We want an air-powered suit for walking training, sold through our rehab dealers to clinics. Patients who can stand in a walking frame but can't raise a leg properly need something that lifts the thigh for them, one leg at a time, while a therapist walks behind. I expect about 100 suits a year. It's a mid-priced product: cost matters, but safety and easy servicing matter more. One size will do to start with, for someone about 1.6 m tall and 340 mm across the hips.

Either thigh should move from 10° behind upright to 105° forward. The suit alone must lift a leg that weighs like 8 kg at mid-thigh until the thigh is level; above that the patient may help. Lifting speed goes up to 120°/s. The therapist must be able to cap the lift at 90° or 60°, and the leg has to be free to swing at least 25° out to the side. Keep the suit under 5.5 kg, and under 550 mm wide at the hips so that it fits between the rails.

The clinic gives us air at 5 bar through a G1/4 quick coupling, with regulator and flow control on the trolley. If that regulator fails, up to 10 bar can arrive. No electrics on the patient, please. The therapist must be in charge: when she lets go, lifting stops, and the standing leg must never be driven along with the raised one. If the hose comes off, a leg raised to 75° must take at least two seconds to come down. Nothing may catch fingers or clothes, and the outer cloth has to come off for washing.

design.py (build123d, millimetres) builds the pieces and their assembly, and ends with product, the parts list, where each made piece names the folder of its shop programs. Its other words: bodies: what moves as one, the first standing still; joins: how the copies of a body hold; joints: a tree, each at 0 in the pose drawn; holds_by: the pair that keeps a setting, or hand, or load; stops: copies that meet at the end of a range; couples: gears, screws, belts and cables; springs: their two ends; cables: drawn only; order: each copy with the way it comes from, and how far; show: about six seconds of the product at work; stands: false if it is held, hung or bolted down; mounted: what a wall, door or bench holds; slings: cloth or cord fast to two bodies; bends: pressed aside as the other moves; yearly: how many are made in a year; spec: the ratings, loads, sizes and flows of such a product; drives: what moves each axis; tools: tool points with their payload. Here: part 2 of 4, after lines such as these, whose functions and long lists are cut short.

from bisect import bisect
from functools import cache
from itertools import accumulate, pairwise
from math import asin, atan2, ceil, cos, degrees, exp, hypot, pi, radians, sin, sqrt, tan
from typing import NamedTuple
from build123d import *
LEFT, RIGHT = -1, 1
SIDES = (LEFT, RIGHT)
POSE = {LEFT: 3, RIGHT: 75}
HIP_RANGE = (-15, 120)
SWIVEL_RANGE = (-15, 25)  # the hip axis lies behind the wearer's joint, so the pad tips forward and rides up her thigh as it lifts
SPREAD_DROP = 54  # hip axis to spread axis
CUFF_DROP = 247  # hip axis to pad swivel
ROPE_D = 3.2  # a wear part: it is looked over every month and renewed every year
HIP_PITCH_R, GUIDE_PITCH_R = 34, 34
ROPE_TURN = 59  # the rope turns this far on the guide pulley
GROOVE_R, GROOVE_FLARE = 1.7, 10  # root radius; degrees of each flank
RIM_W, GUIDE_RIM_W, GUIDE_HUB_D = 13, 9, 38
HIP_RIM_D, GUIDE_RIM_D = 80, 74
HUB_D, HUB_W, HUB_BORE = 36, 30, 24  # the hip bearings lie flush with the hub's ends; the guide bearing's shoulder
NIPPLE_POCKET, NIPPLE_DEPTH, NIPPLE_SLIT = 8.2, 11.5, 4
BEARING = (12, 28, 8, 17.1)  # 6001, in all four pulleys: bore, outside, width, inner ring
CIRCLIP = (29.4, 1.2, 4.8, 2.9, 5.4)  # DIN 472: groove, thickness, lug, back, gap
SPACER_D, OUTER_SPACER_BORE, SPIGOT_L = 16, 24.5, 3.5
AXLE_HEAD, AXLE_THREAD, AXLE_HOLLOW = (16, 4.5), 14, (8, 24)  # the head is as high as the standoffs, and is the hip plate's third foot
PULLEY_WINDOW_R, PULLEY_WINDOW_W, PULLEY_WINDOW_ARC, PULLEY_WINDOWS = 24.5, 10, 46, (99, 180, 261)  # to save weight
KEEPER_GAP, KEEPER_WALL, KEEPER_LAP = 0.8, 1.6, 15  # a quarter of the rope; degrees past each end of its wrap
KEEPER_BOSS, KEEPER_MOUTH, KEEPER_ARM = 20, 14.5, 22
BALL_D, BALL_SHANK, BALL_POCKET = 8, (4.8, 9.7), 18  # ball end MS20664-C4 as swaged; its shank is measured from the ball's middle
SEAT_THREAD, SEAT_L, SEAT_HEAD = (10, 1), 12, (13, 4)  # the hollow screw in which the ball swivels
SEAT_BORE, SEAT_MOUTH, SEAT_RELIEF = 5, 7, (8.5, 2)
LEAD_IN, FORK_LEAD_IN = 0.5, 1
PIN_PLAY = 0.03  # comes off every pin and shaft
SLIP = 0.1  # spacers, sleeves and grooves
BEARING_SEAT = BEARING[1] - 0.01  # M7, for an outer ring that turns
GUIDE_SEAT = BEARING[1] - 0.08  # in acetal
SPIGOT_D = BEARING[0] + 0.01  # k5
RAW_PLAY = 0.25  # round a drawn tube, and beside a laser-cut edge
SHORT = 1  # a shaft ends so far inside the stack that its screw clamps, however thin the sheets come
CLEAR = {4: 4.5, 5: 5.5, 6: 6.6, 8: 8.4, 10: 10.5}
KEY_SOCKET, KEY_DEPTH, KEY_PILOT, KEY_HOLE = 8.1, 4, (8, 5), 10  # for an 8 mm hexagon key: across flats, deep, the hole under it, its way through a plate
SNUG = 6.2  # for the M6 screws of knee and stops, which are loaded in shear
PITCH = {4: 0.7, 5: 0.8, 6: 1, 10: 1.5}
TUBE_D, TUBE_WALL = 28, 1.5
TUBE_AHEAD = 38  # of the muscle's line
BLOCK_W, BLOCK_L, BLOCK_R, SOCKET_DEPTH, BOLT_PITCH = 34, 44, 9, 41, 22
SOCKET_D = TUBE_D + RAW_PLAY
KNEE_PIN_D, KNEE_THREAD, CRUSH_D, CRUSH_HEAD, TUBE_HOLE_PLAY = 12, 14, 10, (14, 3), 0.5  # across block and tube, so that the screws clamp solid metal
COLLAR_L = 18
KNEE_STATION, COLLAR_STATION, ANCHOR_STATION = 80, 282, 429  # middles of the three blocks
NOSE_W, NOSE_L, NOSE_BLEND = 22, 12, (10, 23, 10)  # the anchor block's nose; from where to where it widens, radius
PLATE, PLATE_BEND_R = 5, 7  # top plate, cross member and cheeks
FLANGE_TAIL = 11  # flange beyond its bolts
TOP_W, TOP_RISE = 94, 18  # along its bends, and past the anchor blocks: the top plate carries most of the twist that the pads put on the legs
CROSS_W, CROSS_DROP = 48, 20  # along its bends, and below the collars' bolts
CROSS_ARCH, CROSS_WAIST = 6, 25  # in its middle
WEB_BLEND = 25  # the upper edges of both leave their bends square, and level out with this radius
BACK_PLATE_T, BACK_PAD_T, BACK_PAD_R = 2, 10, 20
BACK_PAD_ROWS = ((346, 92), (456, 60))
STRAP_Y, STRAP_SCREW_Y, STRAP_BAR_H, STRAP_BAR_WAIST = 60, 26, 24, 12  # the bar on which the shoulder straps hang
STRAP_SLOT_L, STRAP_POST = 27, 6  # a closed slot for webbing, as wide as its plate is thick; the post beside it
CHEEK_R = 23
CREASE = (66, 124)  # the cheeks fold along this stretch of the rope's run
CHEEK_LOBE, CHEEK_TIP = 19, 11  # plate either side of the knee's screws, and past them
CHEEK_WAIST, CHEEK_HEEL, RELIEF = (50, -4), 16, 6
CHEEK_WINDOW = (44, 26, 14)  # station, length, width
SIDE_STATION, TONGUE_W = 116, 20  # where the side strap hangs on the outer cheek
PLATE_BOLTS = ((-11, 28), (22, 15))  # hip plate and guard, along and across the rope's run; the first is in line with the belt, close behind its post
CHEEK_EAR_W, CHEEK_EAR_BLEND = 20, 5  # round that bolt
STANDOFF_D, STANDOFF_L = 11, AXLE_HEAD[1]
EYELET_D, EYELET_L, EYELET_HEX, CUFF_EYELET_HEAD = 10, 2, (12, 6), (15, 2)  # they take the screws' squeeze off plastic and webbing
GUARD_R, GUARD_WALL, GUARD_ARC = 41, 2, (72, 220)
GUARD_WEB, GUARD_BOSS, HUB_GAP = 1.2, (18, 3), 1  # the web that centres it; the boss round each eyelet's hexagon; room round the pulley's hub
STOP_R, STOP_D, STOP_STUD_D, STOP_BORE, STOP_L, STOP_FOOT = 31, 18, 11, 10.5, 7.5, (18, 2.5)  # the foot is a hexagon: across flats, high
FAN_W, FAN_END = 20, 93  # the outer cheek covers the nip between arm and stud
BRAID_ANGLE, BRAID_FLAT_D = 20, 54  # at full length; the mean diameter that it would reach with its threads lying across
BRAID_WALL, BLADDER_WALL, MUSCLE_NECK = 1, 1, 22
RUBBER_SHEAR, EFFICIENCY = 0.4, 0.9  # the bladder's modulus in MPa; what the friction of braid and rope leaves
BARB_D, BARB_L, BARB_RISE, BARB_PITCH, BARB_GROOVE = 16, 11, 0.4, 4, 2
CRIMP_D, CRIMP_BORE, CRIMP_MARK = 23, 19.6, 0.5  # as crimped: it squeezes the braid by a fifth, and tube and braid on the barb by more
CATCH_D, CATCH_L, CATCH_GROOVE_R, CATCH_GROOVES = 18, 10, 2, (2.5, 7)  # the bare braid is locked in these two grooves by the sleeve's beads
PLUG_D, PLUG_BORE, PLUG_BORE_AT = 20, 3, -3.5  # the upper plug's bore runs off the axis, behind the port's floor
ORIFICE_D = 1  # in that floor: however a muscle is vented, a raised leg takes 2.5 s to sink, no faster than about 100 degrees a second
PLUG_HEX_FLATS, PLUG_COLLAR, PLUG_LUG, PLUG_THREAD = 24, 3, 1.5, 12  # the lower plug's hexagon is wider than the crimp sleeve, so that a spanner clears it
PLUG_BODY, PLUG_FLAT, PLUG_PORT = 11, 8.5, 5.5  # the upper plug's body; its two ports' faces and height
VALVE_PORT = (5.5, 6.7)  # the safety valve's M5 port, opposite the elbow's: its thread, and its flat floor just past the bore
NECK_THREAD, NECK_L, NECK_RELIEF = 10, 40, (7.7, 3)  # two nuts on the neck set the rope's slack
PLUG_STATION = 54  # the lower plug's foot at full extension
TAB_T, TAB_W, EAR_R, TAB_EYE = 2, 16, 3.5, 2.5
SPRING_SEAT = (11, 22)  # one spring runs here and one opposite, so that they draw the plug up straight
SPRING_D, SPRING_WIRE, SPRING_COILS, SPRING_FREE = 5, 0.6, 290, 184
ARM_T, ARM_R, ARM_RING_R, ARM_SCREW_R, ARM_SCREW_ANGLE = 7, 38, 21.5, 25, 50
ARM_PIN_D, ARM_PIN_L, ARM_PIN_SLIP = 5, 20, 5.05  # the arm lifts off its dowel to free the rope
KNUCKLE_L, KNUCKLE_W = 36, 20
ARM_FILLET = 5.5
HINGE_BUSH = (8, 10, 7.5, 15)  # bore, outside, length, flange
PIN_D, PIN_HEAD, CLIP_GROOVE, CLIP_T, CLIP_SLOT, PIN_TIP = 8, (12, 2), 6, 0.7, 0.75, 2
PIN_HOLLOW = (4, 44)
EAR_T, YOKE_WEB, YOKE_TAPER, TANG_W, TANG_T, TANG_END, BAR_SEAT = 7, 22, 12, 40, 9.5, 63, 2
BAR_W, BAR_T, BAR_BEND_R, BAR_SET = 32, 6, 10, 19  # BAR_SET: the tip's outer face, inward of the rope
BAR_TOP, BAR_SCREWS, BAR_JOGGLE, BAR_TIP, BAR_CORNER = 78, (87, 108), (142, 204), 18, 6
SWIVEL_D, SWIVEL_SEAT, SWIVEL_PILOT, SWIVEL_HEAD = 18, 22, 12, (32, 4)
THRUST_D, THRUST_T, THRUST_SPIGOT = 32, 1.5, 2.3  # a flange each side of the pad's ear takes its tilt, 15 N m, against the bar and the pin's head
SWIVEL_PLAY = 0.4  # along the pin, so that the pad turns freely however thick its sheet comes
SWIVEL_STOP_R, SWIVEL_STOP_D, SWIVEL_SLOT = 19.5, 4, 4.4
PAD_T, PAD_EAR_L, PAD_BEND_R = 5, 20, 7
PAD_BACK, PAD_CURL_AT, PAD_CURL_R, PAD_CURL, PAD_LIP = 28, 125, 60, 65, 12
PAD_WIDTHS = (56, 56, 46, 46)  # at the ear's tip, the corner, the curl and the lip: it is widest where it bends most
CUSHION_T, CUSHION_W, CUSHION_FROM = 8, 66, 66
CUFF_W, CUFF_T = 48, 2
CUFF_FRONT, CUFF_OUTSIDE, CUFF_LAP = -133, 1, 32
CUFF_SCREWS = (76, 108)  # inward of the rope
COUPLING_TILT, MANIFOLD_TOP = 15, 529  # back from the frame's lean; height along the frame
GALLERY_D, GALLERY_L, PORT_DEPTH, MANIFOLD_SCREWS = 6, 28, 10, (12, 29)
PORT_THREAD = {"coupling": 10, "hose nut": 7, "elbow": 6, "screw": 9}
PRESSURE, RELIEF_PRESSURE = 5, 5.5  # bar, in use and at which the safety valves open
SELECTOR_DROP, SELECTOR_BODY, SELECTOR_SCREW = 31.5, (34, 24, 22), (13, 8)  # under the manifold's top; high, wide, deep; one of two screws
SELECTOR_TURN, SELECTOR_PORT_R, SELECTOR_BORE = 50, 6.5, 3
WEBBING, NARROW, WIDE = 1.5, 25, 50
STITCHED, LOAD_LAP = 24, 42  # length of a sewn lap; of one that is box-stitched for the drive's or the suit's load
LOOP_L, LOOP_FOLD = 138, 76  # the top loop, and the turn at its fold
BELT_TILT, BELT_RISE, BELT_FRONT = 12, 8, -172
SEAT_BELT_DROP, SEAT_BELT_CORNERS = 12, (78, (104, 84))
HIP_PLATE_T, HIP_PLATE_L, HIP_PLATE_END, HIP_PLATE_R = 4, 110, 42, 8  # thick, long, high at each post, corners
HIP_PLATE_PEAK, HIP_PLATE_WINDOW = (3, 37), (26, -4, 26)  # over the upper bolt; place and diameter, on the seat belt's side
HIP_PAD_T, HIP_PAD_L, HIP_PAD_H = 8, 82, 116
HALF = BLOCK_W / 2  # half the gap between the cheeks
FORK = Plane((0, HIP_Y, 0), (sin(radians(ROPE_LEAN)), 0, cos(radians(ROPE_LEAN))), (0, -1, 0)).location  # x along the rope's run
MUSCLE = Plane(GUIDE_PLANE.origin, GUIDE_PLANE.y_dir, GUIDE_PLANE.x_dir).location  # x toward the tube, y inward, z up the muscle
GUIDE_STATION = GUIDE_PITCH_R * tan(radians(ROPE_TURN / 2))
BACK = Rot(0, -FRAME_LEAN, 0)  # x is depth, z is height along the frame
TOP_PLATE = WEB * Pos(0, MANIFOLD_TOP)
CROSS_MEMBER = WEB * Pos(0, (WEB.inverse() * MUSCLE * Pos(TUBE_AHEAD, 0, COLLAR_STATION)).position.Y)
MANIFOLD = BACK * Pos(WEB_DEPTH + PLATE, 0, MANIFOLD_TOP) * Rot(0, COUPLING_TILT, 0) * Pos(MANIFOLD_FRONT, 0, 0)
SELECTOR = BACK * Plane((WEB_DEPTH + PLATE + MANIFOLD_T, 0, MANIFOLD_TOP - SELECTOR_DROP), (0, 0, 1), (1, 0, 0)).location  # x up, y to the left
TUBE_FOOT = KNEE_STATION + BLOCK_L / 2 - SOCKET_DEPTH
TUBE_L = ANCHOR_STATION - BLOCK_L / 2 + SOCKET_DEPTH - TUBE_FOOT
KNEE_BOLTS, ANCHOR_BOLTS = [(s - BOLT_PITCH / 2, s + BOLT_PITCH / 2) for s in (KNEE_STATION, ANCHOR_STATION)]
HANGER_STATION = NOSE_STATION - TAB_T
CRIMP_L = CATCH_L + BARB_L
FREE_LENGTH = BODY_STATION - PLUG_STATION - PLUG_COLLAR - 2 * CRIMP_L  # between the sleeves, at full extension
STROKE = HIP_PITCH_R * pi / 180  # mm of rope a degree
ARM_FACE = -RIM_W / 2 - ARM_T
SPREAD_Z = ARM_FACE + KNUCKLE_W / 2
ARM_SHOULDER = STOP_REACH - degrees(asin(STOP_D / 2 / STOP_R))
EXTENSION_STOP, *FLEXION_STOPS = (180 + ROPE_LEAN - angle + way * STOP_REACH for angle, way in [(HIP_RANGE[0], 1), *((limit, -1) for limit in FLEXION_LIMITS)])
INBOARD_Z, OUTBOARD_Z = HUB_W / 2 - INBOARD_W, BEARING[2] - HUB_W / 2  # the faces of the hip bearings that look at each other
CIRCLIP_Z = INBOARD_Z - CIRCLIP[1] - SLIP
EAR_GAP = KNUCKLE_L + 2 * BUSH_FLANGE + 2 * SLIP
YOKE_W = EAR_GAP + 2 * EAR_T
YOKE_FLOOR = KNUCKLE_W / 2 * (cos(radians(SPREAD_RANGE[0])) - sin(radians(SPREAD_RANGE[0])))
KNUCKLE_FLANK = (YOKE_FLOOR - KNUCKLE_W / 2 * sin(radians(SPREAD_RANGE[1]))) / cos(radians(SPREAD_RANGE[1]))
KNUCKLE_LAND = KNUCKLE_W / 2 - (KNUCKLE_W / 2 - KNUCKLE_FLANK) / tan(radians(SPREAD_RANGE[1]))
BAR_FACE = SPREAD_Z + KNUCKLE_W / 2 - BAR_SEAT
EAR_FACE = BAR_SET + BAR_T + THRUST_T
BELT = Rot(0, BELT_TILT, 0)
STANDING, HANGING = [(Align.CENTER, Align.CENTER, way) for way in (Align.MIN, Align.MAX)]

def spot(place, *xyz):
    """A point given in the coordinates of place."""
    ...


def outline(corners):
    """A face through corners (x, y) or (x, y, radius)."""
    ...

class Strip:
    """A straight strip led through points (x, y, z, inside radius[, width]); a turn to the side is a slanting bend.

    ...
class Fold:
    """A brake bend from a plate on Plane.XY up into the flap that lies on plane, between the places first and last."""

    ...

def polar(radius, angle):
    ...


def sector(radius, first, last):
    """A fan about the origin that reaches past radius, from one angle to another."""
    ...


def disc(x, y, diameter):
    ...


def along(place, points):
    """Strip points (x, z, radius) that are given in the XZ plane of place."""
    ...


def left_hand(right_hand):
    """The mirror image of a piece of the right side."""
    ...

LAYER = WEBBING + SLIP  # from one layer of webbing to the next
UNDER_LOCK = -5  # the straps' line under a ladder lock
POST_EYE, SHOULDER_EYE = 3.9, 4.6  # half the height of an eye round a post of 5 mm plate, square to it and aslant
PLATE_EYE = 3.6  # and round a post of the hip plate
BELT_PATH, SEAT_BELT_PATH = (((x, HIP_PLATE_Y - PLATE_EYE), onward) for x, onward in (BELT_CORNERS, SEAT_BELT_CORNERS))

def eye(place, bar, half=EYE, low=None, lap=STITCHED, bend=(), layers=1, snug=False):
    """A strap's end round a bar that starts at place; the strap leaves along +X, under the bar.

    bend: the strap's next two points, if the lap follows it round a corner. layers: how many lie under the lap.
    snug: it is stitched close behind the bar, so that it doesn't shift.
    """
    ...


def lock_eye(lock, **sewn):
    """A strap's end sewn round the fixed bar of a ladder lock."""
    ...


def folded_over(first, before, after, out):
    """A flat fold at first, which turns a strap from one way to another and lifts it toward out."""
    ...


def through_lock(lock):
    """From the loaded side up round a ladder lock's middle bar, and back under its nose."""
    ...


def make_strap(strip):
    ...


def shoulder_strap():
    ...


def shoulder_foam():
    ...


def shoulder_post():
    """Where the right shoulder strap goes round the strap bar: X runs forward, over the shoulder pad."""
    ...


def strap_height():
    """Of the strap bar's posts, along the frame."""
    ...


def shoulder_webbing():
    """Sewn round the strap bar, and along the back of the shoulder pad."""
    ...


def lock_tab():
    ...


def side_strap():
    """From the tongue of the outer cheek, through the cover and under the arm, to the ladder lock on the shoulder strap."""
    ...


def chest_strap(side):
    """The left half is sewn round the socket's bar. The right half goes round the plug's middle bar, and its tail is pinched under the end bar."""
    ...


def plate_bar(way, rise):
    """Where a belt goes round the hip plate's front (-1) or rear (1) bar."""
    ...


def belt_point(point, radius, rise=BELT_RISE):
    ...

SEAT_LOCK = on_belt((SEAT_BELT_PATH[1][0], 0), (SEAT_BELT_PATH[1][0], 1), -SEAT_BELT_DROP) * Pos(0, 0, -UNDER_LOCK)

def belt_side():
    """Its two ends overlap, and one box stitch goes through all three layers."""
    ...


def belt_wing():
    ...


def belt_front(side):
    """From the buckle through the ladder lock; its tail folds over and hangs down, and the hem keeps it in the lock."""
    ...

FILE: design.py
@cache
def seat_belt(side):
    """Behind the hips: the left half holds the ladder lock, the right half is drawn through it."""
    bar = plate_bar(1, -SEAT_BELT_DROP)
    if side == RIGHT:
        end = [*through_lock(SEAT_LOCK), *along(SEAT_LOCK, [(70, UNDER_LOCK + LAYER, 0)])]
    else:
        end = lock_eye(SEAT_LOCK * Rot(0, 0, 180), lap=LOAD_LAP)[::-1]
    corners = [belt_point(p, r, -SEAT_BELT_DROP) for p, r in zip(SEAT_BELT_PATH, (5, 60))]
    return Strip([*eye(bar, STRAP_POST, PLATE_EYE, lap=LOAD_LAP, bend=corners, snug=True), *corners, *end], Plane(bar).y_dir, WEBBING, NARROW)


@cache
def top_loop():
    """A hanging loop."""
    post, frame, level = shoulder_post(), Plane(BACK), 2 * LAYER - SHOULDER_EYE
    root = along(post, [(22 + LOAD_LAP, level, 0), (19, level, 3)])
    way = frame.z_dir * cos(radians(LOOP_FOLD)) - frame.y_dir * sin(radians(LOOP_FOLD))
    folded, brow = folded_over(Vector(*root[-1][:3]) + frame.z_dir * (NARROW + 3), frame.z_dir, way, -frame.x_dir)
    lap = NARROW + LOAD_LAP
    path = [(lap, 0, 30), (LOOP_L, -10, 3), (LOOP_L + 1, 1, 3), (LOOP_L - NARROW, 5, 30), (lap - 2, LAYER, 30), (NARROW, LAYER, 0)]
    return Strip([*root, *folded, *along(brow, path)], Plane(post).y_dir, WEBBING, NARROW)


def make_hip_pad():
    with BuildPart() as pad:
        with BuildSketch(Plane.XZ):
            RectangleRounded(HIP_PAD_L, HIP_PAD_H, HIP_PAD_L / 3)
            with Locations(*hip_plate_holes()):
                Circle(STANDOFF_D / 2, mode=Mode.SUBTRACT)  # the bolts' heads lie deep in the foam
        extrude(amount=HIP_PAD_T / 2, both=True)
    return pad.part


def pad_path():
    """The middle of the pad shell: ear, corner, curl and lip."""
    ear, turn = EAR_FACE + PAD_T / 2, radians(PAD_CURL)
    setback = (PAD_CURL_R + PAD_T / 2) * tan(turn / 2)
    lip = (PAD_BACK - (setback + PAD_LIP) * sin(turn), 0, PAD_CURL_AT + setback + (setback + PAD_LIP) * cos(turn), 0)
    return [(-PAD_EAR_L, 0, ear, 0), (PAD_BACK, 0, ear, PAD_BEND_R), (PAD_BACK, 0, PAD_CURL_AT + setback, PAD_CURL_R), lip]


@cache
def cushion():
    *_, curl, lip = pad_path()
    path = [(PAD_BACK, 0, CUSHION_FROM, 0), (*curl[:3], PAD_CURL_R - (CUSHION_T - PAD_T) / 2), lip]
    return Strip(path, (0, 1, 0), CUSHION_T, CUSHION_W, (PAD_T + CUSHION_T) / 2, 10)


@cache
def cuff():
    """Round the thigh, behind the pad, and lapped over itself by hook and loop outside the sleeve."""
    turn, back, radius = radians(PAD_CURL), PAD_BACK + (PAD_T + CUFF_T) / 2, PAD_CURL_R + PAD_T
    setback = (radius + CUFF_T / 2) * tan(turn / 2)
    reach, layer, slope = setback + PAD_LIP + 10, CUFF_T + SLIP, radians(33)
    inner = (back - reach * sin(turn), PAD_CURL_AT + setback + reach * cos(turn))
    knuckle = (-38 - layer * tan(slope / 2), CUFF_OUTSIDE - layer)
    path = [
        (-4, CUFF_OUTSIDE, 0),
        (-38, CUFF_OUTSIDE, 40),
        (CUFF_FRONT, CUFF_OUTSIDE - (CUFF_FRONT + 38) * tan(slope), 72),
        (CUFF_FRONT, inner[1] - 12, 72),
        (*inner, 28),
        (back, PAD_CURL_AT + setback, radius),
        (back, knuckle[1], 16),
        (*knuckle, 40 + layer),
        (knuckle[0] - CUFF_LAP * cos(slope), knuckle[1] + CUFF_LAP * sin(slope), 0),
    ]
    strip = Strip(along(Location(), path), (0, 1, 0), CUFF_T, CUFF_W)
    for z in CUFF_SCREWS:
        strip.cut(5, disc(PAD_CURL_AT - z, 0, EYELET_D + 2 * SLIP))
    return strip


def make_shoulder_strap_right():
    return make_strap(shoulder_strap())


def make_shoulder_strap_left():
    return left_hand(make_strap(shoulder_strap()))


def make_shoulder_foam_right():
    return make_strap(shoulder_foam())


def make_shoulder_foam_left():
    return left_hand(make_strap(shoulder_foam()))


def make_shoulder_webbing_right():
    return make_strap(shoulder_webbing())


def make_shoulder_webbing_left():
    return left_hand(make_strap(shoulder_webbing()))


def make_lock_tab():
    return make_strap(lock_tab())


def make_side_strap_right():
    return make_strap(side_strap())


def make_side_strap_left():
    return left_hand(make_strap(side_strap()))


def make_chest_strap_right():
    return make_strap(chest_strap(RIGHT))


def make_chest_strap_left():
    return make_strap(chest_strap(LEFT))


def make_belt_side():
    return make_strap(belt_side())


def make_belt_wing():
    return make_strap(belt_wing())


def make_belt_front_right():
    return make_strap(belt_front(RIGHT))


def make_belt_front_left():
    return left_hand(make_strap(belt_front(LEFT)))


def make_seat_belt_right():
    return make_strap(seat_belt(RIGHT))


def make_seat_belt_left():
    return make_strap(seat_belt(LEFT))


def make_top_loop():
    return make_strap(top_loop())


def make_cushion():
    return make_strap(cushion())


def make_cuff():
    return make_strap(cuff())


# ================================================================ Back frame

SIDE_ON = (90, 0, 0)  # turns a cylinder to lie along Y
END_ON = (0, 90, 0)  # turns a cylinder to lie along X


def rims(piece, z, *diameters):
    """The round edges of those diameters at that height."""
    return [e for e in piece.edges().filter_by(GeomType.CIRCLE) if abs(e.arc_center.Z - z) < 1e-6 and any(abs(2 * e.radius - d) < 1e-6 for d in diameters)]


def mouths(piece, y, diameter):
    """The round edges of a bore along Y, so far either side of the middle."""
    return [e for e in piece.edges().filter_by(GeomType.CIRCLE) if abs(abs(e.arc_center.Y) - y) < 1e-6 and abs(2 * e.radius - diameter) < 1e-6]


def tapped(size, depth, pitch=None):
    """A blind thread that runs down from z = 0, with the drilled hole under it."""
    pitch = pitch or PITCH[size]
    with BuildPart(mode=Mode.PRIVATE) as hole:
        Cylinder(size / 2, depth, align=HANGING)
        Cylinder(round(size - pitch, 1) / 2, depth + 3 * pitch, align=HANGING)
    return hole.part


def key_socket():
    """A hexagon socket that runs down from z = 0, with room for the broach's chips under it."""
    with BuildPart(mode=Mode.PRIVATE) as socket:
        with BuildSketch():
            RegularPolygon(KEY_SOCKET / 2, 6, major_radius=False)
        extrude(amount=-KEY_DEPTH)
        Cylinder(KEY_PILOT[0] / 2, KEY_PILOT[1], align=HANGING)
    return socket.part


FRAME_BOLTS = (COLLAR_STATION, *ANCHOR_BOLTS)
TUBE_HOLES = [(s, d + TUBE_HOLE_PLAY) for stations, d in ((KNEE_BOLTS, KNEE_PIN_D), (FRAME_BOLTS, CRUSH_D)) for s in stations]


def make_frame_tube():
    with BuildPart() as tube:
        Cylinder(TUBE_D / 2, TUBE_L, align=STANDING)
        Cylinder(TUBE_D / 2 - TUBE_WALL, TUBE_L, align=STANDING, mode=Mode.SUBTRACT)
        for station, diameter in TUBE_HOLES:
            with Locations((0, 0, station - TUBE_FOOT)):
                Cylinder(diameter / 2, 2 * TUBE_D, rotation=SIDE_ON, mode=Mode.SUBTRACT)
    return tube.part


def octagon():
    """The section of knee block and collar, whose corners would only add weight."""
    with BuildSketch(mode=Mode.PRIVATE) as section:
        RegularPolygon(HALF, 8, major_radius=False, rotation=180 / 8)
    return section.face()


def make_knee_block():
    with BuildPart() as block:
        with BuildSketch():
            add(octagon())
        extrude(amount=BLOCK_L / 2, both=True)
        with Locations((0, 0, BLOCK_L / 2)):
            Hole(SOCKET_D / 2, SOCKET_DEPTH)
        chamfer(rims(block, BLOCK_L / 2, SOCKET_D), LEAD_IN)
        with Locations((0, 0, -BOLT_PITCH / 2), (0, 0, BOLT_PITCH / 2)):
            Cylinder(KNEE_PIN_D / 2, 2 * BLOCK_W, rotation=SIDE_ON, mode=Mode.SUBTRACT)
    return block.part


def make_collar():
    with BuildPart() as collar:
        with BuildSketch():
            add(octagon())
            Circle(SOCKET_D / 2, mode=Mode.SUBTRACT)
        extrude(amount=COLLAR_L / 2, both=True)
        chamfer(rims(collar, COLLAR_L / 2, SOCKET_D) + rims(collar, -COLLAR_L / 2, SOCKET_D), LEAD_IN)
        Cylinder(CRUSH_D / 2, 2 * BLOCK_W, rotation=SIDE_ON, mode=Mode.SUBTRACT)
    return collar.part


def anchor_outline():
    start, end, radius = NOSE_BLEND
    half = [(HALF, HALF, BLOCK_R), (end - TUBE_AHEAD, HALF, radius), (start - TUBE_AHEAD, NOSE_W / 2, radius), (-TUBE_AHEAD - NOSE_W / 2, NOSE_W / 2, NOSE_W / 2)]
    return outline([*half, *((x, -y, r) for x, y, r in half[::-1])])


def make_anchor_block():
    nose = BLOCK_L / 2 - NOSE_L
    with BuildPart() as block:
        with BuildSketch():
            RectangleRounded(BLOCK_W, BLOCK_W, BLOCK_R)
        extrude(amount=BLOCK_L / 2, both=True)
        with BuildSketch(Plane.XY.offset(nose)):
            add(anchor_outline())
            with Locations((-TUBE_AHEAD, 0)):
                Circle(CLEAR[NECK_THREAD] / 2, mode=Mode.SUBTRACT)
        extrude(amount=NOSE_L)
        with Locations((0, 0, -BLOCK_L / 2)):
            Cylinder(SOCKET_D / 2, SOCKET_DEPTH, align=STANDING, mode=Mode.SUBTRACT)
        chamfer(rims(block, -BLOCK_L / 2, SOCKET_D) + rims(block, nose, CLEAR[NECK_THREAD]), LEAD_IN)
        with Locations((0, 0, -BOLT_PITCH / 2), (0, 0, BOLT_PITCH / 2)):
            Cylinder(CRUSH_D / 2, 2 * BLOCK_W, rotation=SIDE_ON, mode=Mode.SUBTRACT)
    return block.part


def make_knee_pin():
    """Bonded flush across knee block and tube, and tapped at both ends, so that either cheek comes off alone."""
    with BuildPart() as pin:
        Cylinder((KNEE_PIN_D - SLIP) / 2, BLOCK_W)
        with Locations(Pos(0, 0, HALF), Location((0, 0, -HALF), (180, 0, 0))):
            add(tapped(6, KNEE_THREAD), mode=Mode.SUBTRACT)
        chamfer(rims(pin, HALF, KNEE_PIN_D - SLIP) + rims(pin, -HALF, KNEE_PIN_D - SLIP), LEAD_IN)
    return pin.part


def make_headed_sleeve(shank, screw, length, head):
    with BuildPart() as sleeve:
        Cylinder(shank / 2, length, align=STANDING)
        Cylinder(head[0] / 2, head[1], align=HANGING)
        Hole(CLEAR[screw] / 2)
        chamfer(rims(sleeve, length, shank), 0.3)
    return sleeve.part


def make_crush_sleeve():
    return make_headed_sleeve(CRUSH_D - SLIP, 6, BLOCK_W, CRUSH_HEAD)


def web_fold(web, station, width):
    """From the web of the top plate or the cross member into its right flange, whose x is the station."""
    flange = Plane(web.inverse() * MUSCLE * Plane((0, HALF, 0), (0, 0, 1), (0, 1, 0)).location)
    return Fold(flange, *(flange.from_local_coords((station + way * width / 2, TUBE_AHEAD)) for way in (-1, 1)))


def upper_edge(fold, level):
    """Corners of a web, from the top of its bend to the middle."""
    high = Vector(fold.root[1])
    corner = high - fold.out * (high.Y - level) / fold.out.Y
    return [fold.root[1], (corner.X, level, WEB_BLEND), (0, level)]


def web_flange(fold):
    return outline([*fold.lip, *((station, TUBE_AHEAD - FLANGE_TAIL, FLANGE_TAIL) for station, _ in fold.lip[::-1])])


def strap_hole():
    """In the top plate, level with the middle of the strap bar."""
    return STRAP_SCREW_Y, strap_height() + (STRAP_BAR_H - STRAP_POST) / 2 - MANIFOLD_TOP


TOP_FOLD = web_fold(TOP_PLATE, ANCHOR_STATION + BLOCK_L / 2 + TOP_RISE - TOP_W / 2, TOP_W)


def make_top_plate():
    fold, low = TOP_FOLD, TOP_FOLD.root[0]
    with BuildPart() as plate:
        with BuildSketch():
            add(outline([(0, low[1]), low, *upper_edge(fold, 0)]))
            with Locations(strap_hole()):
                Circle(CLEAR[5] / 2, mode=Mode.SUBTRACT)
        extrude(amount=PLATE)
        revolve(fold.section, fold.axis, fold.angle)
        with BuildSketch(fold.plane):
            add(web_flange(fold))
            with Locations(*[(s, TUBE_AHEAD) for s in ANCHOR_BOLTS]):
                Circle(CLEAR[6] / 2, mode=Mode.SUBTRACT)
        extrude(amount=PLATE)
        mirror(about=Plane.YZ)
        with Locations(*[(0, -drop, PLATE) for drop in MANIFOLD_SCREWS]):
            Hole(CLEAR[4] / 2, PLATE)
    return plate.part


CROSS_FOLD = web_fold(CROSS_MEMBER, COLLAR_STATION - CROSS_DROP + CROSS_W / 2, CROSS_W)


def make_cross_member():
    fold, low = CROSS_FOLD, CROSS_FOLD.root[0]
    with BuildPart() as member:
        with BuildSketch():
            arched = [(0, low[1] + CROSS_ARCH), (CROSS_ARCH, low[1] + CROSS_ARCH, 10), (4 * CROSS_ARCH, low[1], 10)]
            add(outline([*arched, low, *upper_edge(fold, low[1] + CROSS_ARCH + CROSS_WAIST)]))
        extrude(amount=PLATE)
        revolve(fold.section, fold.axis, fold.angle)
        with BuildSketch(fold.plane):
            add(web_flange(fold))
            with Locations((COLLAR_STATION, TUBE_AHEAD)):
                Circle(CLEAR[6] / 2, mode=Mode.SUBTRACT)
        extrude(amount=PLATE)
        mirror(about=Plane.YZ)
    return member.part


def make_back_layer(thickness):
    """It spans cross member and top plate, and takes the hips' reaction to the wearer's back."""
    with BuildPart() as layer:
        with BuildSketch():
            add(outline([(way * half, height, BACK_PAD_R) for way in SIDES for height, half in BACK_PAD_ROWS[::way]]))
        extrude(amount=thickness)
    return layer.part


def make_back_plate():
    return make_back_layer(BACK_PLATE_T)


def make_back_pad():
    return make_back_layer(BACK_PAD_T)


def strap_slot(width):
    """For webbing round a post that lies along X through the origin; the slot is on its +Y side."""
    with BuildSketch(mode=Mode.PRIVATE) as slot:
        with Locations((0, (STRAP_POST + width) / 2)):
            RectangleRounded(STRAP_SLOT_L, width, 1)
    return slot.face()


def make_strap_bar():
    """Both shoulder straps are sewn round its posts; two screws take it off with them."""
    half, end = STRAP_BAR_H / 2, STRAP_Y + STRAP_SLOT_L / 2 + STRAP_POST
    quarter = [(STRAP_SCREW_Y - 2 * half + STRAP_BAR_WAIST / 2, STRAP_BAR_WAIST / 2, 8), (STRAP_SCREW_Y - STRAP_POST, half, 8)]
    with BuildPart() as bar:
        with BuildSketch():
            add(outline([(0, -STRAP_BAR_WAIST / 2), *((x, -y, r) for x, y, r in quarter), (end, -half, 4), (end, half, 12), *quarter[::-1], (0, STRAP_BAR_WAIST / 2)]))
            add(Pos(STRAP_Y, STRAP_POST / 2 - half) * strap_slot(PLATE), mode=Mode.SUBTRACT)
            with Locations((STRAP_SCREW_Y, 0)):
                Circle(CLEAR[5] / 2, mode=Mode.SUBTRACT)
            mirror(about=Plane.YZ)
        extrude(amount=PLATE)
    return bar.part


# ================================================================ Hip fork

INNER, OUTER = HALF, -HALF - PLATE  # the cheeks' outward faces


def cheek_fold(level):
    """From a cheek's flat into its lobe, whose x is the station and whose y runs toward the tube."""
    lobe = Plane((FORK * Pos(0, 0, level)).inverse() * MUSCLE * Plane((0, level, 0), (0, 0, 1), (0, 1, 0)).location)
    return Fold(lobe, *(Vector(x, 0, 0) for x in CREASE))


@cache
def make_cheek(level):
    """The inner one carries guard and hip plate; the outer one the stops, and the side strap on a tongue."""
    fold, top, rear, front = cheek_fold(level), KNEE_BOLTS[1] + CHEEK_TIP, TUBE_AHEAD - CHEEK_LOBE, TUBE_AHEAD + CHEEK_LOBE
    (start, crease), (end, _) = fold.root
    round_hip = [(-CHEEK_R, CHEEK_R, CHEEK_R), (-CHEEK_R, -CHEEK_R, CHEEK_R), (8, -CHEEK_R, CHEEK_R)]
    tip = SIDE_STATION + STRAP_SLOT_L / 2 + STRAP_POST
    head = [(top, rear + 6, 12), (top, front - 6, 12)] if level == INNER else [(tip, front - TONGUE_W, 8), (tip, front, 4)]
    with BuildPart() as cheek:
        with BuildSketch() as flat:
            add(outline([(0, CHEEK_R), *round_hip, (*CHEEK_WAIST, 40), (end - CHEEK_HEEL / 2, crease - CHEEK_HEEL, CHEEK_HEEL), *fold.root[::-1], (start, crease - RELIEF, RELIEF - 1)]))
            if level == OUTER:
                fan = Edge.make_circle(STOP_R, Plane.XY, EXTENSION_STOP - 360, FAN_END)
                SlotArc(fan, FAN_W)
            else:
                ear = Vector(PLATE_BOLTS[0])
                SlotCenterPoint(ear / 2, ear, CHEEK_EAR_W)
                fillet(flat.vertices().sort_by_distance(ear.normalized() * CHEEK_R).filter_by(lambda v: hypot(v.X, v.Y) < ear.length)[:2], CHEEK_EAR_BLEND)
            Circle(BEARING[0] / 2, mode=Mode.SUBTRACT)
            with Locations(*PLATE_BOLTS if level == INNER else [polar(STOP_R, angle) for angle in (EXTENSION_STOP, *FLEXION_STOPS)]):
                Circle((CLEAR[5] if level == INNER else SNUG) / 2, mode=Mode.SUBTRACT)
        extrude(amount=PLATE)
        chamfer(rims(cheek, PLATE, BEARING[0]), LEAD_IN)
        revolve(fold.section, fold.axis, fold.angle)
        with BuildSketch(fold.plane):
            add(outline([*fold.lip, (KNEE_BOLTS[0] - CHEEK_TIP, rear, 40), *head, (KNEE_BOLTS[0] - CHEEK_TIP, front, 40)]))
            with Locations((GUIDE_STATION, GUIDE_PITCH_R)):
                Circle(CLEAR[8] / 2, mode=Mode.SUBTRACT)
            with Locations(*[(s, TUBE_AHEAD) for s in KNEE_BOLTS]):
                Circle(SNUG / 2, mode=Mode.SUBTRACT)
            with Locations((CHEEK_WINDOW[0], TUBE_AHEAD - 1)):
                SlotOverall(*CHEEK_WINDOW[1:], mode=Mode.SUBTRACT)
            if level == OUTER:
                add(Pos(SIDE_STATION, front - STRAP_POST / 2) * Rot(0, 0, 180) * strap_slot(PLATE), mode=Mode.SUBTRACT)
        extrude(amount=PLATE)
    return cheek.part


def make_inner_cheek_right():
    return make_cheek(INNER)


def make_inner_cheek_left():
    return left_hand(make_cheek(INNER))


def make_outer_cheek_right():
    return make_cheek(OUTER)


def make_outer_cheek_left():
    return left_hand(make_cheek(OUTER))


def make_axle():
    """A headed shaft through both cheeks at the hip; the screw in its tip clamps cheeks, spacers and inner rings, while a key holds its head."""
    length, shank, head = BLOCK_W + 2 * PLATE - SHORT, BEARING[0] - PIN_PLAY, AXLE_HEAD
    with BuildPart() as axle:
        Cylinder(shank / 2, length, align=HANGING)
        with Locations(Location((0, 0, -length), (180, 0, 0))):
            add(tapped(6, AXLE_THREAD), mode=Mode.SUBTRACT)
        Cylinder(head[0] / 2, head[1], align=STANDING)
        chamfer(rims(axle, -length, shank) + rims(axle, head[1], head[0]), LEAD_IN)
        with Locations((0, 0, head[1])):
            Hole(AXLE_HOLLOW[0] / 2, AXLE_HOLLOW[1])
            add(key_socket(), mode=Mode.SUBTRACT)
    return axle.part


def make_sleeve(outside, bore, length, edge=0.3):
    with BuildPart() as sleeve:
        Cylinder(outside / 2, length, align=STANDING)
        Cylinder(bore / 2, length, align=STANDING, mode=Mode.SUBTRACT)
        if edge:
            chamfer(rims(sleeve, length, outside, bore), edge)
    return sleeve.part


def make_hip_spacer():
    return make_sleeve(SPACER_D, BEARING[0] + SLIP, HALF - HUB_W / 2)


def make_inner_ring_spacer():
    return make_sleeve(SPACER_D, BEARING[0] + SLIP, INBOARD_Z - OUTBOARD_Z)


def make_outer_ring_spacer():
    return make_sleeve(BEARING[1] - SLIP, OUTER_SPACER_BORE, CIRCLIP_Z + SLIP - OUTBOARD_Z)


def make_guide_spacer():
    """Its spigot is pressed into the bearing, so that the pulley goes into the fork as one piece."""
    length = HALF - BEARING[2] / 2
    with BuildPart() as spacer:
        Cylinder(SPACER_D / 2, length, align=STANDING)
        Cylinder(SPIGOT_D / 2, SPIGOT_L, align=HANGING)
        Hole(CLEAR[8] / 2)
        chamfer(rims(spacer, length, SPACER_D, CLEAR[8]) + rims(spacer, -SPIGOT_L, SPIGOT_D), LEAD_IN)
    return spacer.part


def make_standoff():
    return make_sleeve(STANDOFF_D, CLEAR[5], STANDOFF_L)


def make_stop_sleeve():
    """Stretched onto its stud, and kept there by the pulley's face."""
    return make_sleeve(STOP_D, STOP_BORE, STOP_L, 0)


def make_hexagon_stud(shank, length, foot, thread):
    """A shank that stands on a hexagon, tapped through."""
    with BuildPart() as stud:
        with BuildSketch():
            RegularPolygon(foot[0] / 2, 6, major_radius=False)
        extrude(amount=-foot[1])
        Cylinder(shank / 2, length, align=STANDING)
        Hole(thread / 2)
        chamfer(rims(stud, length, shank), LEAD_IN)
    return stud.part


def make_stop_stud():
    """A spanner holds its foot from the rim, between cheek and pulley."""
    return make_hexagon_stud(STOP_STUD_D, STOP_L, STOP_FOOT, 6)


@cache
def make_guard_right():
    """Centred on the hip spacer and screwed flat to the inner cheek; its wall closes the rope's groove over the front of the hip pulley."""
    (boss, high), room = GUARD_BOSS, HUB_D / 2 + HUB_GAP
    with BuildPart() as guard:
        with BuildSketch():
            Circle(GUARD_R + GUARD_WALL)
            add(sector(GUARD_R, 0, GUARD_ARC[1]), mode=Mode.INTERSECT)
            Circle(room + GUARD_WALL)
            Circle((SPACER_D + RAW_PLAY) / 2, mode=Mode.SUBTRACT)
            with Locations(*PLATE_BOLTS):
                Circle(EYELET_D / 2 + RAW_PLAY, mode=Mode.SUBTRACT)
        extrude(amount=-EYELET_L)
        with BuildSketch(Plane.XY.offset(-EYELET_L)):
            with Locations(*PLATE_BOLTS):
                Circle(boss / 2)
                RegularPolygon(EYELET_HEX[0] / 2 + RAW_PLAY, 6, major_radius=False, mode=Mode.SUBTRACT)
        extrude(amount=-high)
        with Locations((0, 0, -GUARD_WEB)):
            Cylinder(room, HALF, align=HANGING, mode=Mode.SUBTRACT)
        with BuildSketch():
            Circle(GUARD_R + GUARD_WALL)
            Circle(GUARD_R, mode=Mode.SUBTRACT)
            add(sector(GUARD_R, *GUARD_ARC), mode=Mode.INTERSECT)
        extrude(amount=-(HALF + RIM_W / 2 - 1))
    return guard.part


def make_guard_left():
    return left_hand(make_guard_right())

def make_keeper():
    """Snaps onto the guide pulley's spacers and leans on the knee block. It keeps the slack rope in its groove, and cloth out of the nip."""
    inside, side, flat = GUIDE_RIM_D / 2 + KEEPER_GAP, RIM_W / 2 + KEEPER_GAP, KNEE_STATION - BLOCK_L / 2 - GUIDE_STATION - RAW_PLAY
    wrap = sector(inside, 180 - KEEPER_LAP, 180 + ROPE_TURN + KEEPER_LAP)
    with BuildPart() as keeper:
        with BuildSketch(Plane.XZ):
            Circle(inside + KEEPER_WALL)
            add(wrap, mode=Mode.INTERSECT)
            add(outline([(-KEEPER_BOSS / 3, 0), (KEEPER_BOSS / 3, 0), (KEEPER_ARM / 2, flat, 2), (-KEEPER_ARM / 2, flat, 2)]))
        extrude(amount=side + KEEPER_WALL, both=True)
        Cylinder(KEEPER_BOSS / 2, BLOCK_W - 2 * RAW_PLAY, rotation=SIDE_ON)
        Cylinder(inside, 2 * side, rotation=SIDE_ON, mode=Mode.SUBTRACT)
        with Locations((0, 0, flat)):
            Box(2 * KEEPER_ARM, 2 * side, flat, mode=Mode.SUBTRACT)
        with BuildSketch(Plane.XZ):
            Circle(SPACER_D / 2 + SLIP)
            throat = [(0, KEEPER_MOUTH / 2), (SPACER_D / 3, KEEPER_MOUTH / 2), (KEEPER_BOSS / 2, SPACER_D / 2 + 1)]
            add(outline([*throat, *((x, -z) for x, z in throat[::-1])]))
        extrude(amount=HALF, both=True, mode=Mode.SUBTRACT)
    return keeper.part


def make_eyelet():
    """The nut of a hip plate's bolt. The guard keeps it from turning, so that the plate comes off from inside, with its belts."""
    return make_hexagon_stud(EYELET_D, EYELET_L, EYELET_HEX, 5)


def make_cuff_eyelet():
    return make_headed_sleeve(EYELET_D, 5, EYELET_L, CUFF_EYELET_HEAD)


def hip_plate_holes():
    return [tuple(spot(BELT.inverse() * FORK, *bolt, 0))[::2] for bolt in PLATE_BOLTS]


def make_hip_plate():
    """Stands on two standoffs and the shaft's head, and carries the hip pad. A belt is sewn round the post of each closed slot."""
    half, end, front, rear = HIP_PLATE_L / 2, HIP_PLATE_END / 2, BELT_RISE, -SEAT_BELT_DROP
    corners = [(-half, front + end), (-half, front - end), (half, rear - end), (half, rear + end), HIP_PLATE_PEAK]
    with BuildPart() as plate:
        with BuildSketch(Plane.XZ):
            add(outline([(*corner, HIP_PLATE_R) for corner in corners]))
            for way, rise in ((-1, front), (1, rear)):
                add(Pos(way * (half - STRAP_POST / 2), rise) * Rot(0, 0, way * 90) * strap_slot(HIP_PLATE_T), mode=Mode.SUBTRACT)
            with Locations(*hip_plate_holes()):
                Circle(CLEAR[5] / 2, mode=Mode.SUBTRACT)
            Circle(KEY_HOLE / 2, mode=Mode.SUBTRACT)
            with Locations(HIP_PLATE_WINDOW[:2]):
                Circle(HIP_PLATE_WINDOW[2] / 2, mode=Mode.SUBTRACT)
        extrude(amount=HIP_PLATE_T / 2, both=True)
    return plate.part


# ================================================================ Pulleys


def groove_root(pitch_radius):
    """The radius at which the middle of the groove's root lies."""
    return pitch_radius - ROPE_D / 2 + GROOVE_R


def rope_groove(pitch_radius):
    """The groove's section, on Plane.XZ."""
    tip, mouth = groove_root(pitch_radius) - GROOVE_R / sin(radians(GROOVE_FLARE)), pitch_radius + RIM_W
    half = (mouth - tip) * tan(radians(GROOVE_FLARE))
    return Plane.XZ * outline([(tip, 0, GROOVE_R), (mouth, -half), (mouth, half)])


def bearing_seat(diameter, floor, top, groove):
    """The room for bearings from z = floor to top, with a circlip's groove that starts at z = groove."""
    with BuildPart(mode=Mode.PRIVATE) as seat:
        with Locations((0, 0, floor)):
            Cylinder(diameter / 2, top - floor, align=STANDING)
        with Locations((0, 0, groove)):
            Cylinder(CIRCLIP[0] / 2, CIRCLIP[1] + SLIP, align=STANDING)
    return seat.part


ARM_SCREWS = [polar(ARM_SCREW_R, way * ARM_SCREW_ANGLE) for way in SIDES]


def make_hip_pulley():
    """Hard anodised, and bored through for both bearings, with a circlip between them. The rope's nipple sits in a pocket in line with the thigh, where the arm shuts it in."""
    with BuildPart() as pulley:
        Cylinder(HIP_RIM_D / 2, RIM_W)
        Cylinder((HUB_D - SLIP) / 2, HUB_W)
        add(bearing_seat(BEARING_SEAT, -HUB_W / 2, HUB_W / 2, CIRCLIP_Z), mode=Mode.SUBTRACT)
        for way in SIDES:
            chamfer(rims(pulley, way * HUB_W / 2, HUB_D - SLIP, BEARING_SEAT) + rims(pulley, way * RIM_W / 2, HIP_RIM_D), LEAD_IN)
        revolve(rope_groove(HIP_PITCH_R), Axis.Z, mode=Mode.SUBTRACT)
        with Locations((HIP_PITCH_R, 0, -RIM_W / 2)):
            Cylinder(NIPPLE_POCKET / 2, NIPPLE_DEPTH, align=STANDING, mode=Mode.SUBTRACT)
            Box(RIM_W, NIPPLE_SLIT, RIM_W / 2, align=(Align.MIN, Align.CENTER, Align.MIN), mode=Mode.SUBTRACT)
        with Locations(*ARM_SCREWS):
            Hole(5 / 2)  # M5
        with Locations((ARM_SCREW_R, 0)):
            Hole(ARM_PIN_D / 2)
        with BuildSketch():
            for angle in PULLEY_WINDOWS:
                SlotArc(Edge.make_circle(PULLEY_WINDOW_R, Plane.XY, angle - PULLEY_WINDOW_ARC / 2, angle + PULLEY_WINDOW_ARC / 2), PULLEY_WINDOW_W)
        extrude(amount=RIM_W, both=True, mode=Mode.SUBTRACT)
    return pulley.part


def make_guide_pulley():
    """Of acetal, which spares the rope's wires."""
    with BuildPart() as pulley:
        Cylinder(GUIDE_RIM_D / 2, GUIDE_RIM_W)
        Cylinder(GUIDE_HUB_D / 2, RIM_W)
        Hole(HUB_BORE / 2)
        add(bearing_seat(GUIDE_SEAT, -BEARING[2] / 2, RIM_W / 2, BEARING[2] / 2), mode=Mode.SUBTRACT)
        for way in SIDES:
            chamfer(rims(pulley, way * RIM_W / 2, GUIDE_HUB_D, GUIDE_SEAT) + rims(pulley, way * GUIDE_RIM_W / 2, GUIDE_RIM_D), LEAD_IN)
        revolve(rope_groove(GUIDE_PITCH_R), Axis.Z, mode=Mode.SUBTRACT)
    return pulley.part


# ================================================================ Thigh


@cache
def arm_outline():
    """A ring on the pulley's hub, a sector whose two shoulders meet the stops, and a web down to the knuckle."""
    with BuildSketch(mode=Mode.PRIVATE) as plate:
        Circle(ARM_R)
        add(sector(ARM_R, ARM_SHOULDER, 360 - ARM_SHOULDER), mode=Mode.SUBTRACT)
        Circle(ARM_RING_R)
        Rectangle(SPREAD_DROP + KNUCKLE_W / 2, KNUCKLE_L, align=(Align.MIN, Align.CENTER))
        fillet([v for v in plate.vertices() if abs(abs(v.Y) - KNUCKLE_L / 2) < 1e-6 and v.X < ARM_R], ARM_FILLET)
        fillet([v for v in plate.vertices() if abs(hypot(v.X, v.Y) - ARM_RING_R) < 1e-6 and abs(v.Y) > 1], ARM_FILLET)
        fillet([v for v in plate.vertices() if abs(hypot(v.X, v.Y) - ARM_R) < 1e-6 and 0 < v.X < ARM_R / 2], 2)
    return plate.face()


def knuckle_section():
    """About the spread axis, x down and y inward: the inner corner and the outer slope stop on the yoke's floor."""
    half = KNUCKLE_W / 2
    return [(-half, -half), (KNUCKLE_FLANK, -half), (half, -KNUCKLE_LAND), (half, half), (-half, half)]


def make_hip_arm():
    with BuildPart() as arm:
        with BuildSketch(Plane.XY.offset(ARM_FACE)):
            add(arm_outline())
            with Locations((SPREAD_DROP, 0)):
                Rectangle(KNUCKLE_W, KNUCKLE_L, mode=Mode.SUBTRACT)
            Circle(HUB_D / 2, mode=Mode.SUBTRACT)
            with Locations(*ARM_SCREWS):
                Circle(CLEAR[5] / 2, mode=Mode.SUBTRACT)
            with Locations((ARM_SCREW_R, 0)):
                Circle(ARM_PIN_SLIP / 2, mode=Mode.SUBTRACT)
        extrude(amount=ARM_T)
        chamfer(rims(arm, -RIM_W / 2, HUB_D), LEAD_IN)
        with BuildSketch(Plane.XZ.shift_origin((SPREAD_DROP, 0, SPREAD_Z))):
            add(outline(knuckle_section()))
            Circle(HINGE_BUSH[1] / 2, mode=Mode.SUBTRACT)
        extrude(amount=KNUCKLE_L / 2, both=True)
        chamfer(mouths(arm, KNUCKLE_L / 2, HINGE_BUSH[1]), LEAD_IN)
    return arm.part


def yoke_outline():
    half = [(-KNUCKLE_W / 2, YOKE_W / 2, 0), (YOKE_WEB, YOKE_W / 2, 8), (YOKE_WEB + YOKE_TAPER, TANG_W / 2, 8), (TANG_END, TANG_W / 2, 2)]
    return outline([*half, *((x, -y, r) for x, y, r in half[::-1])])


def bar_seat():
    start, half = BAR_TOP - SPREAD_DROP - 0.5, BAR_W / 2 + RAW_PLAY
    return outline([(start, half, 5), (start, -half, 5), (TANG_END + 10, -half), (TANG_END + 10, half)])


def make_yoke():
    """Its origin lies on the spread axis."""
    half = KNUCKLE_W / 2
    with BuildPart() as yoke:
        with BuildSketch():
            add(yoke_outline())
        extrude(amount=half, both=True)
        with BuildSketch(Plane.XZ):
            add(outline([(-half, half, half), (-half, -half, half), (YOKE_WEB, -half), (YOKE_WEB, half - TANG_T, 2), (TANG_END, half - TANG_T), (TANG_END, half)]))
            Circle(HINGE_BUSH[0] / 2, mode=Mode.SUBTRACT)
        extrude(amount=YOKE_W, both=True, mode=Mode.INTERSECT)
        with Locations((YOKE_FLOOR, 0)):
            Box(2 * KNUCKLE_W, EAR_GAP, 2 * KNUCKLE_W, align=(Align.MAX, Align.CENTER, Align.CENTER), mode=Mode.SUBTRACT)
        with BuildSketch():
            add(outline([(-half, EAR_GAP / 2 + FORK_LEAD_IN), (-half, -EAR_GAP / 2 - FORK_LEAD_IN), (FORK_LEAD_IN - half, -EAR_GAP / 2), (FORK_LEAD_IN - half, EAR_GAP / 2)]))
        extrude(amount=half, both=True, mode=Mode.SUBTRACT)
        chamfer(mouths(yoke, YOKE_W / 2, HINGE_BUSH[0]), LEAD_IN)
        with BuildSketch(Plane.XY.offset(half)):
            add(bar_seat())
        extrude(amount=-BAR_SEAT, mode=Mode.SUBTRACT)
        with Locations(*[(x - SPREAD_DROP, 0) for x in BAR_SCREWS]):
            Hole(CLEAR[6] / 2)
    return yoke.part


def make_hinge_pin():
    """A headed pin with a groove for a DIN 6799 clip."""
    shank, length = PIN_D - PIN_PLAY, YOKE_W + SLIP + CLIP_SLOT + PIN_TIP
    with BuildPart() as pin:
        Cylinder(PIN_HEAD[0] / 2, PIN_HEAD[1], align=STANDING)
        Cylinder(shank / 2, length, align=HANGING)
        chamfer(rims(pin, -length, shank) + rims(pin, PIN_HEAD[1], PIN_HEAD[0]), LEAD_IN)
        with Locations((0, 0, -YOKE_W - SLIP)):
            Cylinder(PIN_D, CLIP_SLOT, align=HANGING, mode=Mode.SUBTRACT)
            Cylinder(CLIP_GROOVE / 2, CLIP_SLOT, align=HANGING)
        with Locations((0, 0, PIN_HEAD[1])):
            Hole(PIN_HOLLOW[0] / 2, PIN_HOLLOW[1])
    return pin.part


@cache
def thigh_bar():
    top, tip = BAR_FACE + BAR_T / 2, BAR_SET + BAR_T / 2
    path = [(BAR_TOP, 0, top, 0), (BAR_JOGGLE[0], 0, top, BAR_BEND_R), (BAR_JOGGLE[1], 0, tip, BAR_BEND_R), (CUFF_DROP + BAR_TIP, 0, tip, 0)]
    strip = Strip(path, (0, 1, 0), BAR_T, BAR_W, corner=BAR_CORNER)
    swivel = strip.runs[-1].length - BAR_TIP
    for x in BAR_SCREWS:
        strip.cut(0, disc(x - BAR_TOP, 0, CLEAR[6]))
    return strip.cut(-1, disc(swivel, 0, SWIVEL_PILOT)).cut(-1, disc(swivel - SWIVEL_STOP_R, 0, SWIVEL_STOP_D))


def make_thigh_bar():
    return make_strap(thigh_bar())


def make_swivel_pin():
    """Its shoulder, at z = 0, is drawn against the thigh bar; the pad turns on the journal above it. A key holds its head."""
    journal, pilot = PAD_T + 2 * THRUST_T + SWIVEL_PLAY, SWIVEL_PILOT - PIN_PLAY
    with BuildPart() as pin:
        Cylinder(pilot / 2, BAR_T - SHORT, align=HANGING)
        Cylinder((SWIVEL_D - 2 * SLIP) / 2, journal, align=STANDING)
        with Locations((0, 0, journal)):
            Cylinder(SWIVEL_HEAD[0] / 2, SWIVEL_HEAD[1], align=STANDING)
        Hole(6 / 2)  # M6
        with Locations((0, 0, journal + SWIVEL_HEAD[1])):
            add(key_socket(), mode=Mode.SUBTRACT)
        chamfer(rims(pin, SHORT - BAR_T, pilot) + rims(pin, journal + SWIVEL_HEAD[1], SWIVEL_HEAD[0]), LEAD_IN)
    return pin.part


def make_swivel_bush():
    """One is pressed into each side of the pad's ear."""
    with BuildPart() as bush:
        Cylinder(THRUST_D / 2, THRUST_T, align=HANGING)
        Cylinder((SWIVEL_SEAT + SLIP / 2) / 2, THRUST_SPIGOT, align=STANDING)
        Hole(SWIVEL_D / 2)
        chamfer(rims(bush, THRUST_SPIGOT, SWIVEL_SEAT + SLIP / 2), 0.3)
    return bush.part


@cache
def pad_shell():
    """Its ear has a stop slot above and below the swivel, so that one shell serves both thighs."""
    strip = Strip([(*point, width) for point, width in zip(pad_path(), PAD_WIDTHS)], (0, 1, 0), PAD_T, PAD_WIDTHS[0], corner=10).cut(0, disc(PAD_EAR_L, 0, SWIVEL_SEAT))
    play = degrees((SWIVEL_SLOT - SWIVEL_STOP_D) / 2 / SWIVEL_STOP_R)
    ends = (90 + SWIVEL_RANGE[0] + play, 90 + SWIVEL_RANGE[1] - play)
    for way in SIDES:
        with BuildSketch(mode=Mode.PRIVATE) as slot:
            SlotArc(Edge.make_circle(SWIVEL_STOP_R, Plane((PAD_EAR_L, 0, 0)), *sorted(way * end for end in ends)), SWIVEL_SLOT)
        strip.cut(0, slot.face())
    for z in CUFF_SCREWS:
        strip.cut(1, disc(z - strip.runs[1].plane.origin.Z, 0, 5))  # M5
    return strip


def make_pad_shell():
    return make_strap(pad_shell())


# ================================================================ Muscle


BEAD_R = CATCH_GROOVE_R - (CRIMP_BORE - CATCH_D) / 2


def barb_grooves():
    """The upper edge of each groove, below the plug's shoulder."""
    return [-CATCH_L - BARB_GROOVE - k * BARB_PITCH for k in range(BARB_L // BARB_PITCH)]


def barb():
    """It hangs from the plug's shoulder: first the catch for the braid, then the barb on which the bladder seals."""
    with BuildPart(mode=Mode.PRIVATE) as stem:
        Cylinder(CATCH_D / 2, CATCH_L, align=HANGING)
        with Locations(*[(0, 0, -z) for z in CATCH_GROOVES]):
            Torus(CRIMP_BORE / 2, CATCH_GROOVE_R, mode=Mode.SUBTRACT)
        with Locations((0, 0, -CATCH_L)):
            Cylinder(BARB_D / 2 + BARB_RISE, BARB_L, align=HANGING)
        chamfer(rims(stem, -CRIMP_L, BARB_D + 2 * BARB_RISE), 1)
        with Locations(*[(0, 0, z) for z in barb_grooves()]):
            Cylinder(BARB_D, BARB_GROOVE, align=HANGING, mode=Mode.SUBTRACT)
            Cylinder(BARB_D / 2, BARB_GROOVE, align=HANGING)
    return stem.part


VALVE_SEAT = Location((-PLUG_FLAT, 0, PLUG_PORT), (0, -90, 0))  # on the upper plug's outer flat


def make_upper_plug():
    """The muscle fills and vents through the orifice in the elbow's port, so that neither the selector nor a pulled hose can jerk or drop the leg.
    The safety valve's port opens straight into the bore: a wearer who pushes her leg down squeezes the muscle faster than the orifice empties it."""
    top = PLUG_BODY + NECK_L
    with BuildPart() as plug:
        add(barb())
        Cylinder(PLUG_D / 2, PLUG_BODY, align=STANDING)
        Cylinder(NECK_RELIEF[0] / 2, top, align=STANDING)
        with Locations((0, 0, top)):
            Cylinder(NECK_THREAD / 2, NECK_L - NECK_RELIEF[1], align=HANGING)
        chamfer(rims(plug, top, NECK_THREAD), 1)
        with Locations((PLUG_BORE_AT, 0, PLUG_PORT + PLUG_BORE / 2)):
            Cylinder(PLUG_BORE / 2, top, align=HANGING, mode=Mode.SUBTRACT)
            Cone(PLUG_BORE / 2, 0, 0.3 * PLUG_BORE, align=STANDING, mode=Mode.SUBTRACT)  # the drill's point
        with PolarLocations(PLUG_FLAT, 2):
            Box(PLUG_D, PLUG_D, PLUG_BODY, align=(Align.MIN, Align.CENTER, Align.MIN), mode=Mode.SUBTRACT)
        with Locations(Location((PLUG_FLAT, 0, PLUG_PORT), END_ON)):
            add(tapped(5, PORT_THREAD["elbow"]), mode=Mode.SUBTRACT)
            Cylinder(ORIFICE_D / 2, PLUG_FLAT - PLUG_BORE_AT, align=HANGING, mode=Mode.SUBTRACT)
        with Locations(VALVE_SEAT):
            Hole(5 / 2, VALVE_PORT[0])
            Hole((5 - PITCH[5]) / 2, VALVE_PORT[1])
    return plug.part


def make_lower_plug():
    """A spanner holds its hexagon while the rope's seat is screwed in, and the channel across its face keeps the spring tab from turning."""
    size, pitch = SEAT_THREAD
    with BuildPart() as plug:
        add(barb())
        with BuildSketch():
            RegularPolygon(PLUG_HEX_FLATS / 2, 6, major_radius=False)
        extrude(amount=PLUG_COLLAR + PLUG_LUG)
        with Locations((0, 0, PLUG_COLLAR)):
            Box(2 * PLUG_HEX_FLATS, TAB_W + RAW_PLAY, PLUG_LUG, align=STANDING, mode=Mode.SUBTRACT)
            Hole(size / 2, PLUG_THREAD)
            Hole((size - pitch) / 2, BALL_POCKET)
    return plug.part


def make_rope_seat():
    """Slipped onto the rope before the ball is swaged on. It turns about the ball, so that screwing it in doesn't twist the rope."""
    (flats, high), mouth = SEAT_HEAD, (SEAT_MOUTH - SEAT_BORE) / 2
    with BuildPart() as seat:
        with BuildSketch():
            RegularPolygon(flats / 2, 6, major_radius=False)
        extrude(amount=-high)
        Cylinder(SEAT_RELIEF[0] / 2, SEAT_L, align=STANDING)
        with Locations((0, 0, SEAT_L)):
            Cylinder(SEAT_THREAD[0] / 2, SEAT_L - SEAT_RELIEF[1], align=HANGING)
        Hole(SEAT_BORE / 2)
        chamfer(rims(seat, SEAT_L, SEAT_BORE) + rims(seat, -high, SEAT_BORE), mouth)
        chamfer(rims(seat, SEAT_L, SEAT_THREAD[0]), LEAD_IN)
    return seat.part


def make_crimp_sleeve():
    """As crimped. Its beads fold the braid into the plug's grooves, so that the pull goes from braid to plug and the rubber only seals."""
    with BuildPart() as sleeve:
        add(make_sleeve(CRIMP_D, CRIMP_BORE, CRIMP_L, LEAD_IN))
        with Locations(*[(0, 0, z) for z in CATCH_GROOVES]):
            Torus(CRIMP_BORE / 2, BEAD_R)
            Torus(CRIMP_D / 2 + CATCH_GROOVE_R - CRIMP_MARK, CATCH_GROOVE_R, mode=Mode.SUBTRACT)
    return sleeve.part


def make_spring_tab():
    """A square hub with an ear for each of the two springs. One is clamped in the lower plug's channel, and one under the anchor block."""
    reach, half = hypot(*SPRING_SEAT), TAB_W / 2
    flank = atan2(half, reach - half) - asin(EAR_R / hypot(half, reach - half))
    ear = [(half, -half, 0), (reach + EAR_R / sin(flank), 0, EAR_R), (half, half, 0)]
    with BuildPart() as plate:
        with BuildSketch():
            add(outline([*ear, *((-x, -y, r) for x, y, r in ear)]))
            with Locations(*[(way * reach, 0) for way in SIDES]):
                Circle(TAB_EYE / 2, mode=Mode.SUBTRACT)
            Circle(CLEAR[10] / 2, mode=Mode.SUBTRACT)
        extrude(amount=TAB_T)
    return plate.part


def plug_station(side):
    return PLUG_STATION + (POSE[side] - HIP_RANGE[0]) * STROKE


def braid_cosine(flexion):
    """The braid's threads don't stretch, so they lie ever more across as the muscle shortens."""
    return (1 - (flexion - HIP_RANGE[0]) * STROKE / FREE_LENGTH) * cos(radians(BRAID_ANGLE))


def bladder_work(flexion):
    """N mm that the rubber has taken up, as it follows the braid."""
    length = braid_cosine(flexion) / cos(radians(BRAID_ANGLE))
    girth = sqrt(1 - braid_cosine(flexion) ** 2) / sin(radians(BRAID_ANGLE))
    volume = pi * (BARB_D + BLADDER_WALL) * BLADDER_WALL * FREE_LENGTH
    return RUBBER_SHEAR / 2 * volume * (length**2 + girth**2 + (length * girth) ** -2 - 3)


def muscle_pull(flexion):
    """Newtons at full pressure: what the air gives, less the stretching of the bladder and less friction."""
    air = PRESSURE / 10 * pi * BRAID_FLAT_D**2 / 4 * (3 * braid_cosine(flexion) ** 2 - 1)
    return EFFICIENCY * (air - (bladder_work(flexion + 0.5) - bladder_work(flexion - 0.5)) / STROKE)


def hip_torque(flexion):
    return muscle_pull(flexion) * HIP_PITCH_R / 1000


def spring_length(side):
    return HANGER_STATION - plug_station(side)


def make_rope_spring(side):
    """Hooked into tab and hanger. The pair folds the empty muscle with 11 to 18 N, and so keeps the rope taut."""
    return make_sleeve(SPRING_D, SPRING_D - 2 * SPRING_WIRE, spring_length(side), 0)


def make_rope_spring_left():
    return make_rope_spring(LEFT)


def make_rope_spring_right():
    return make_rope_spring(RIGHT)


# ================================================================ Manifold

SLANT = MANIFOLD.inverse() * TOP_PLATE * Pos(0, 0, PLATE) * Rot(0, 180, 0)  # its front face, against the top plate
REAR = MANIFOLD.inverse() * SELECTOR  # its rear face, under the selector
SELECTOR_PORTS = {side: polar(SELECTOR_PORT_R, -side * SELECTOR_TURN) for side in SIDES}
SELECTOR_SCREWS = [(way * SELECTOR_SCREW[0], way * SELECTOR_SCREW[1]) for way in SIDES]
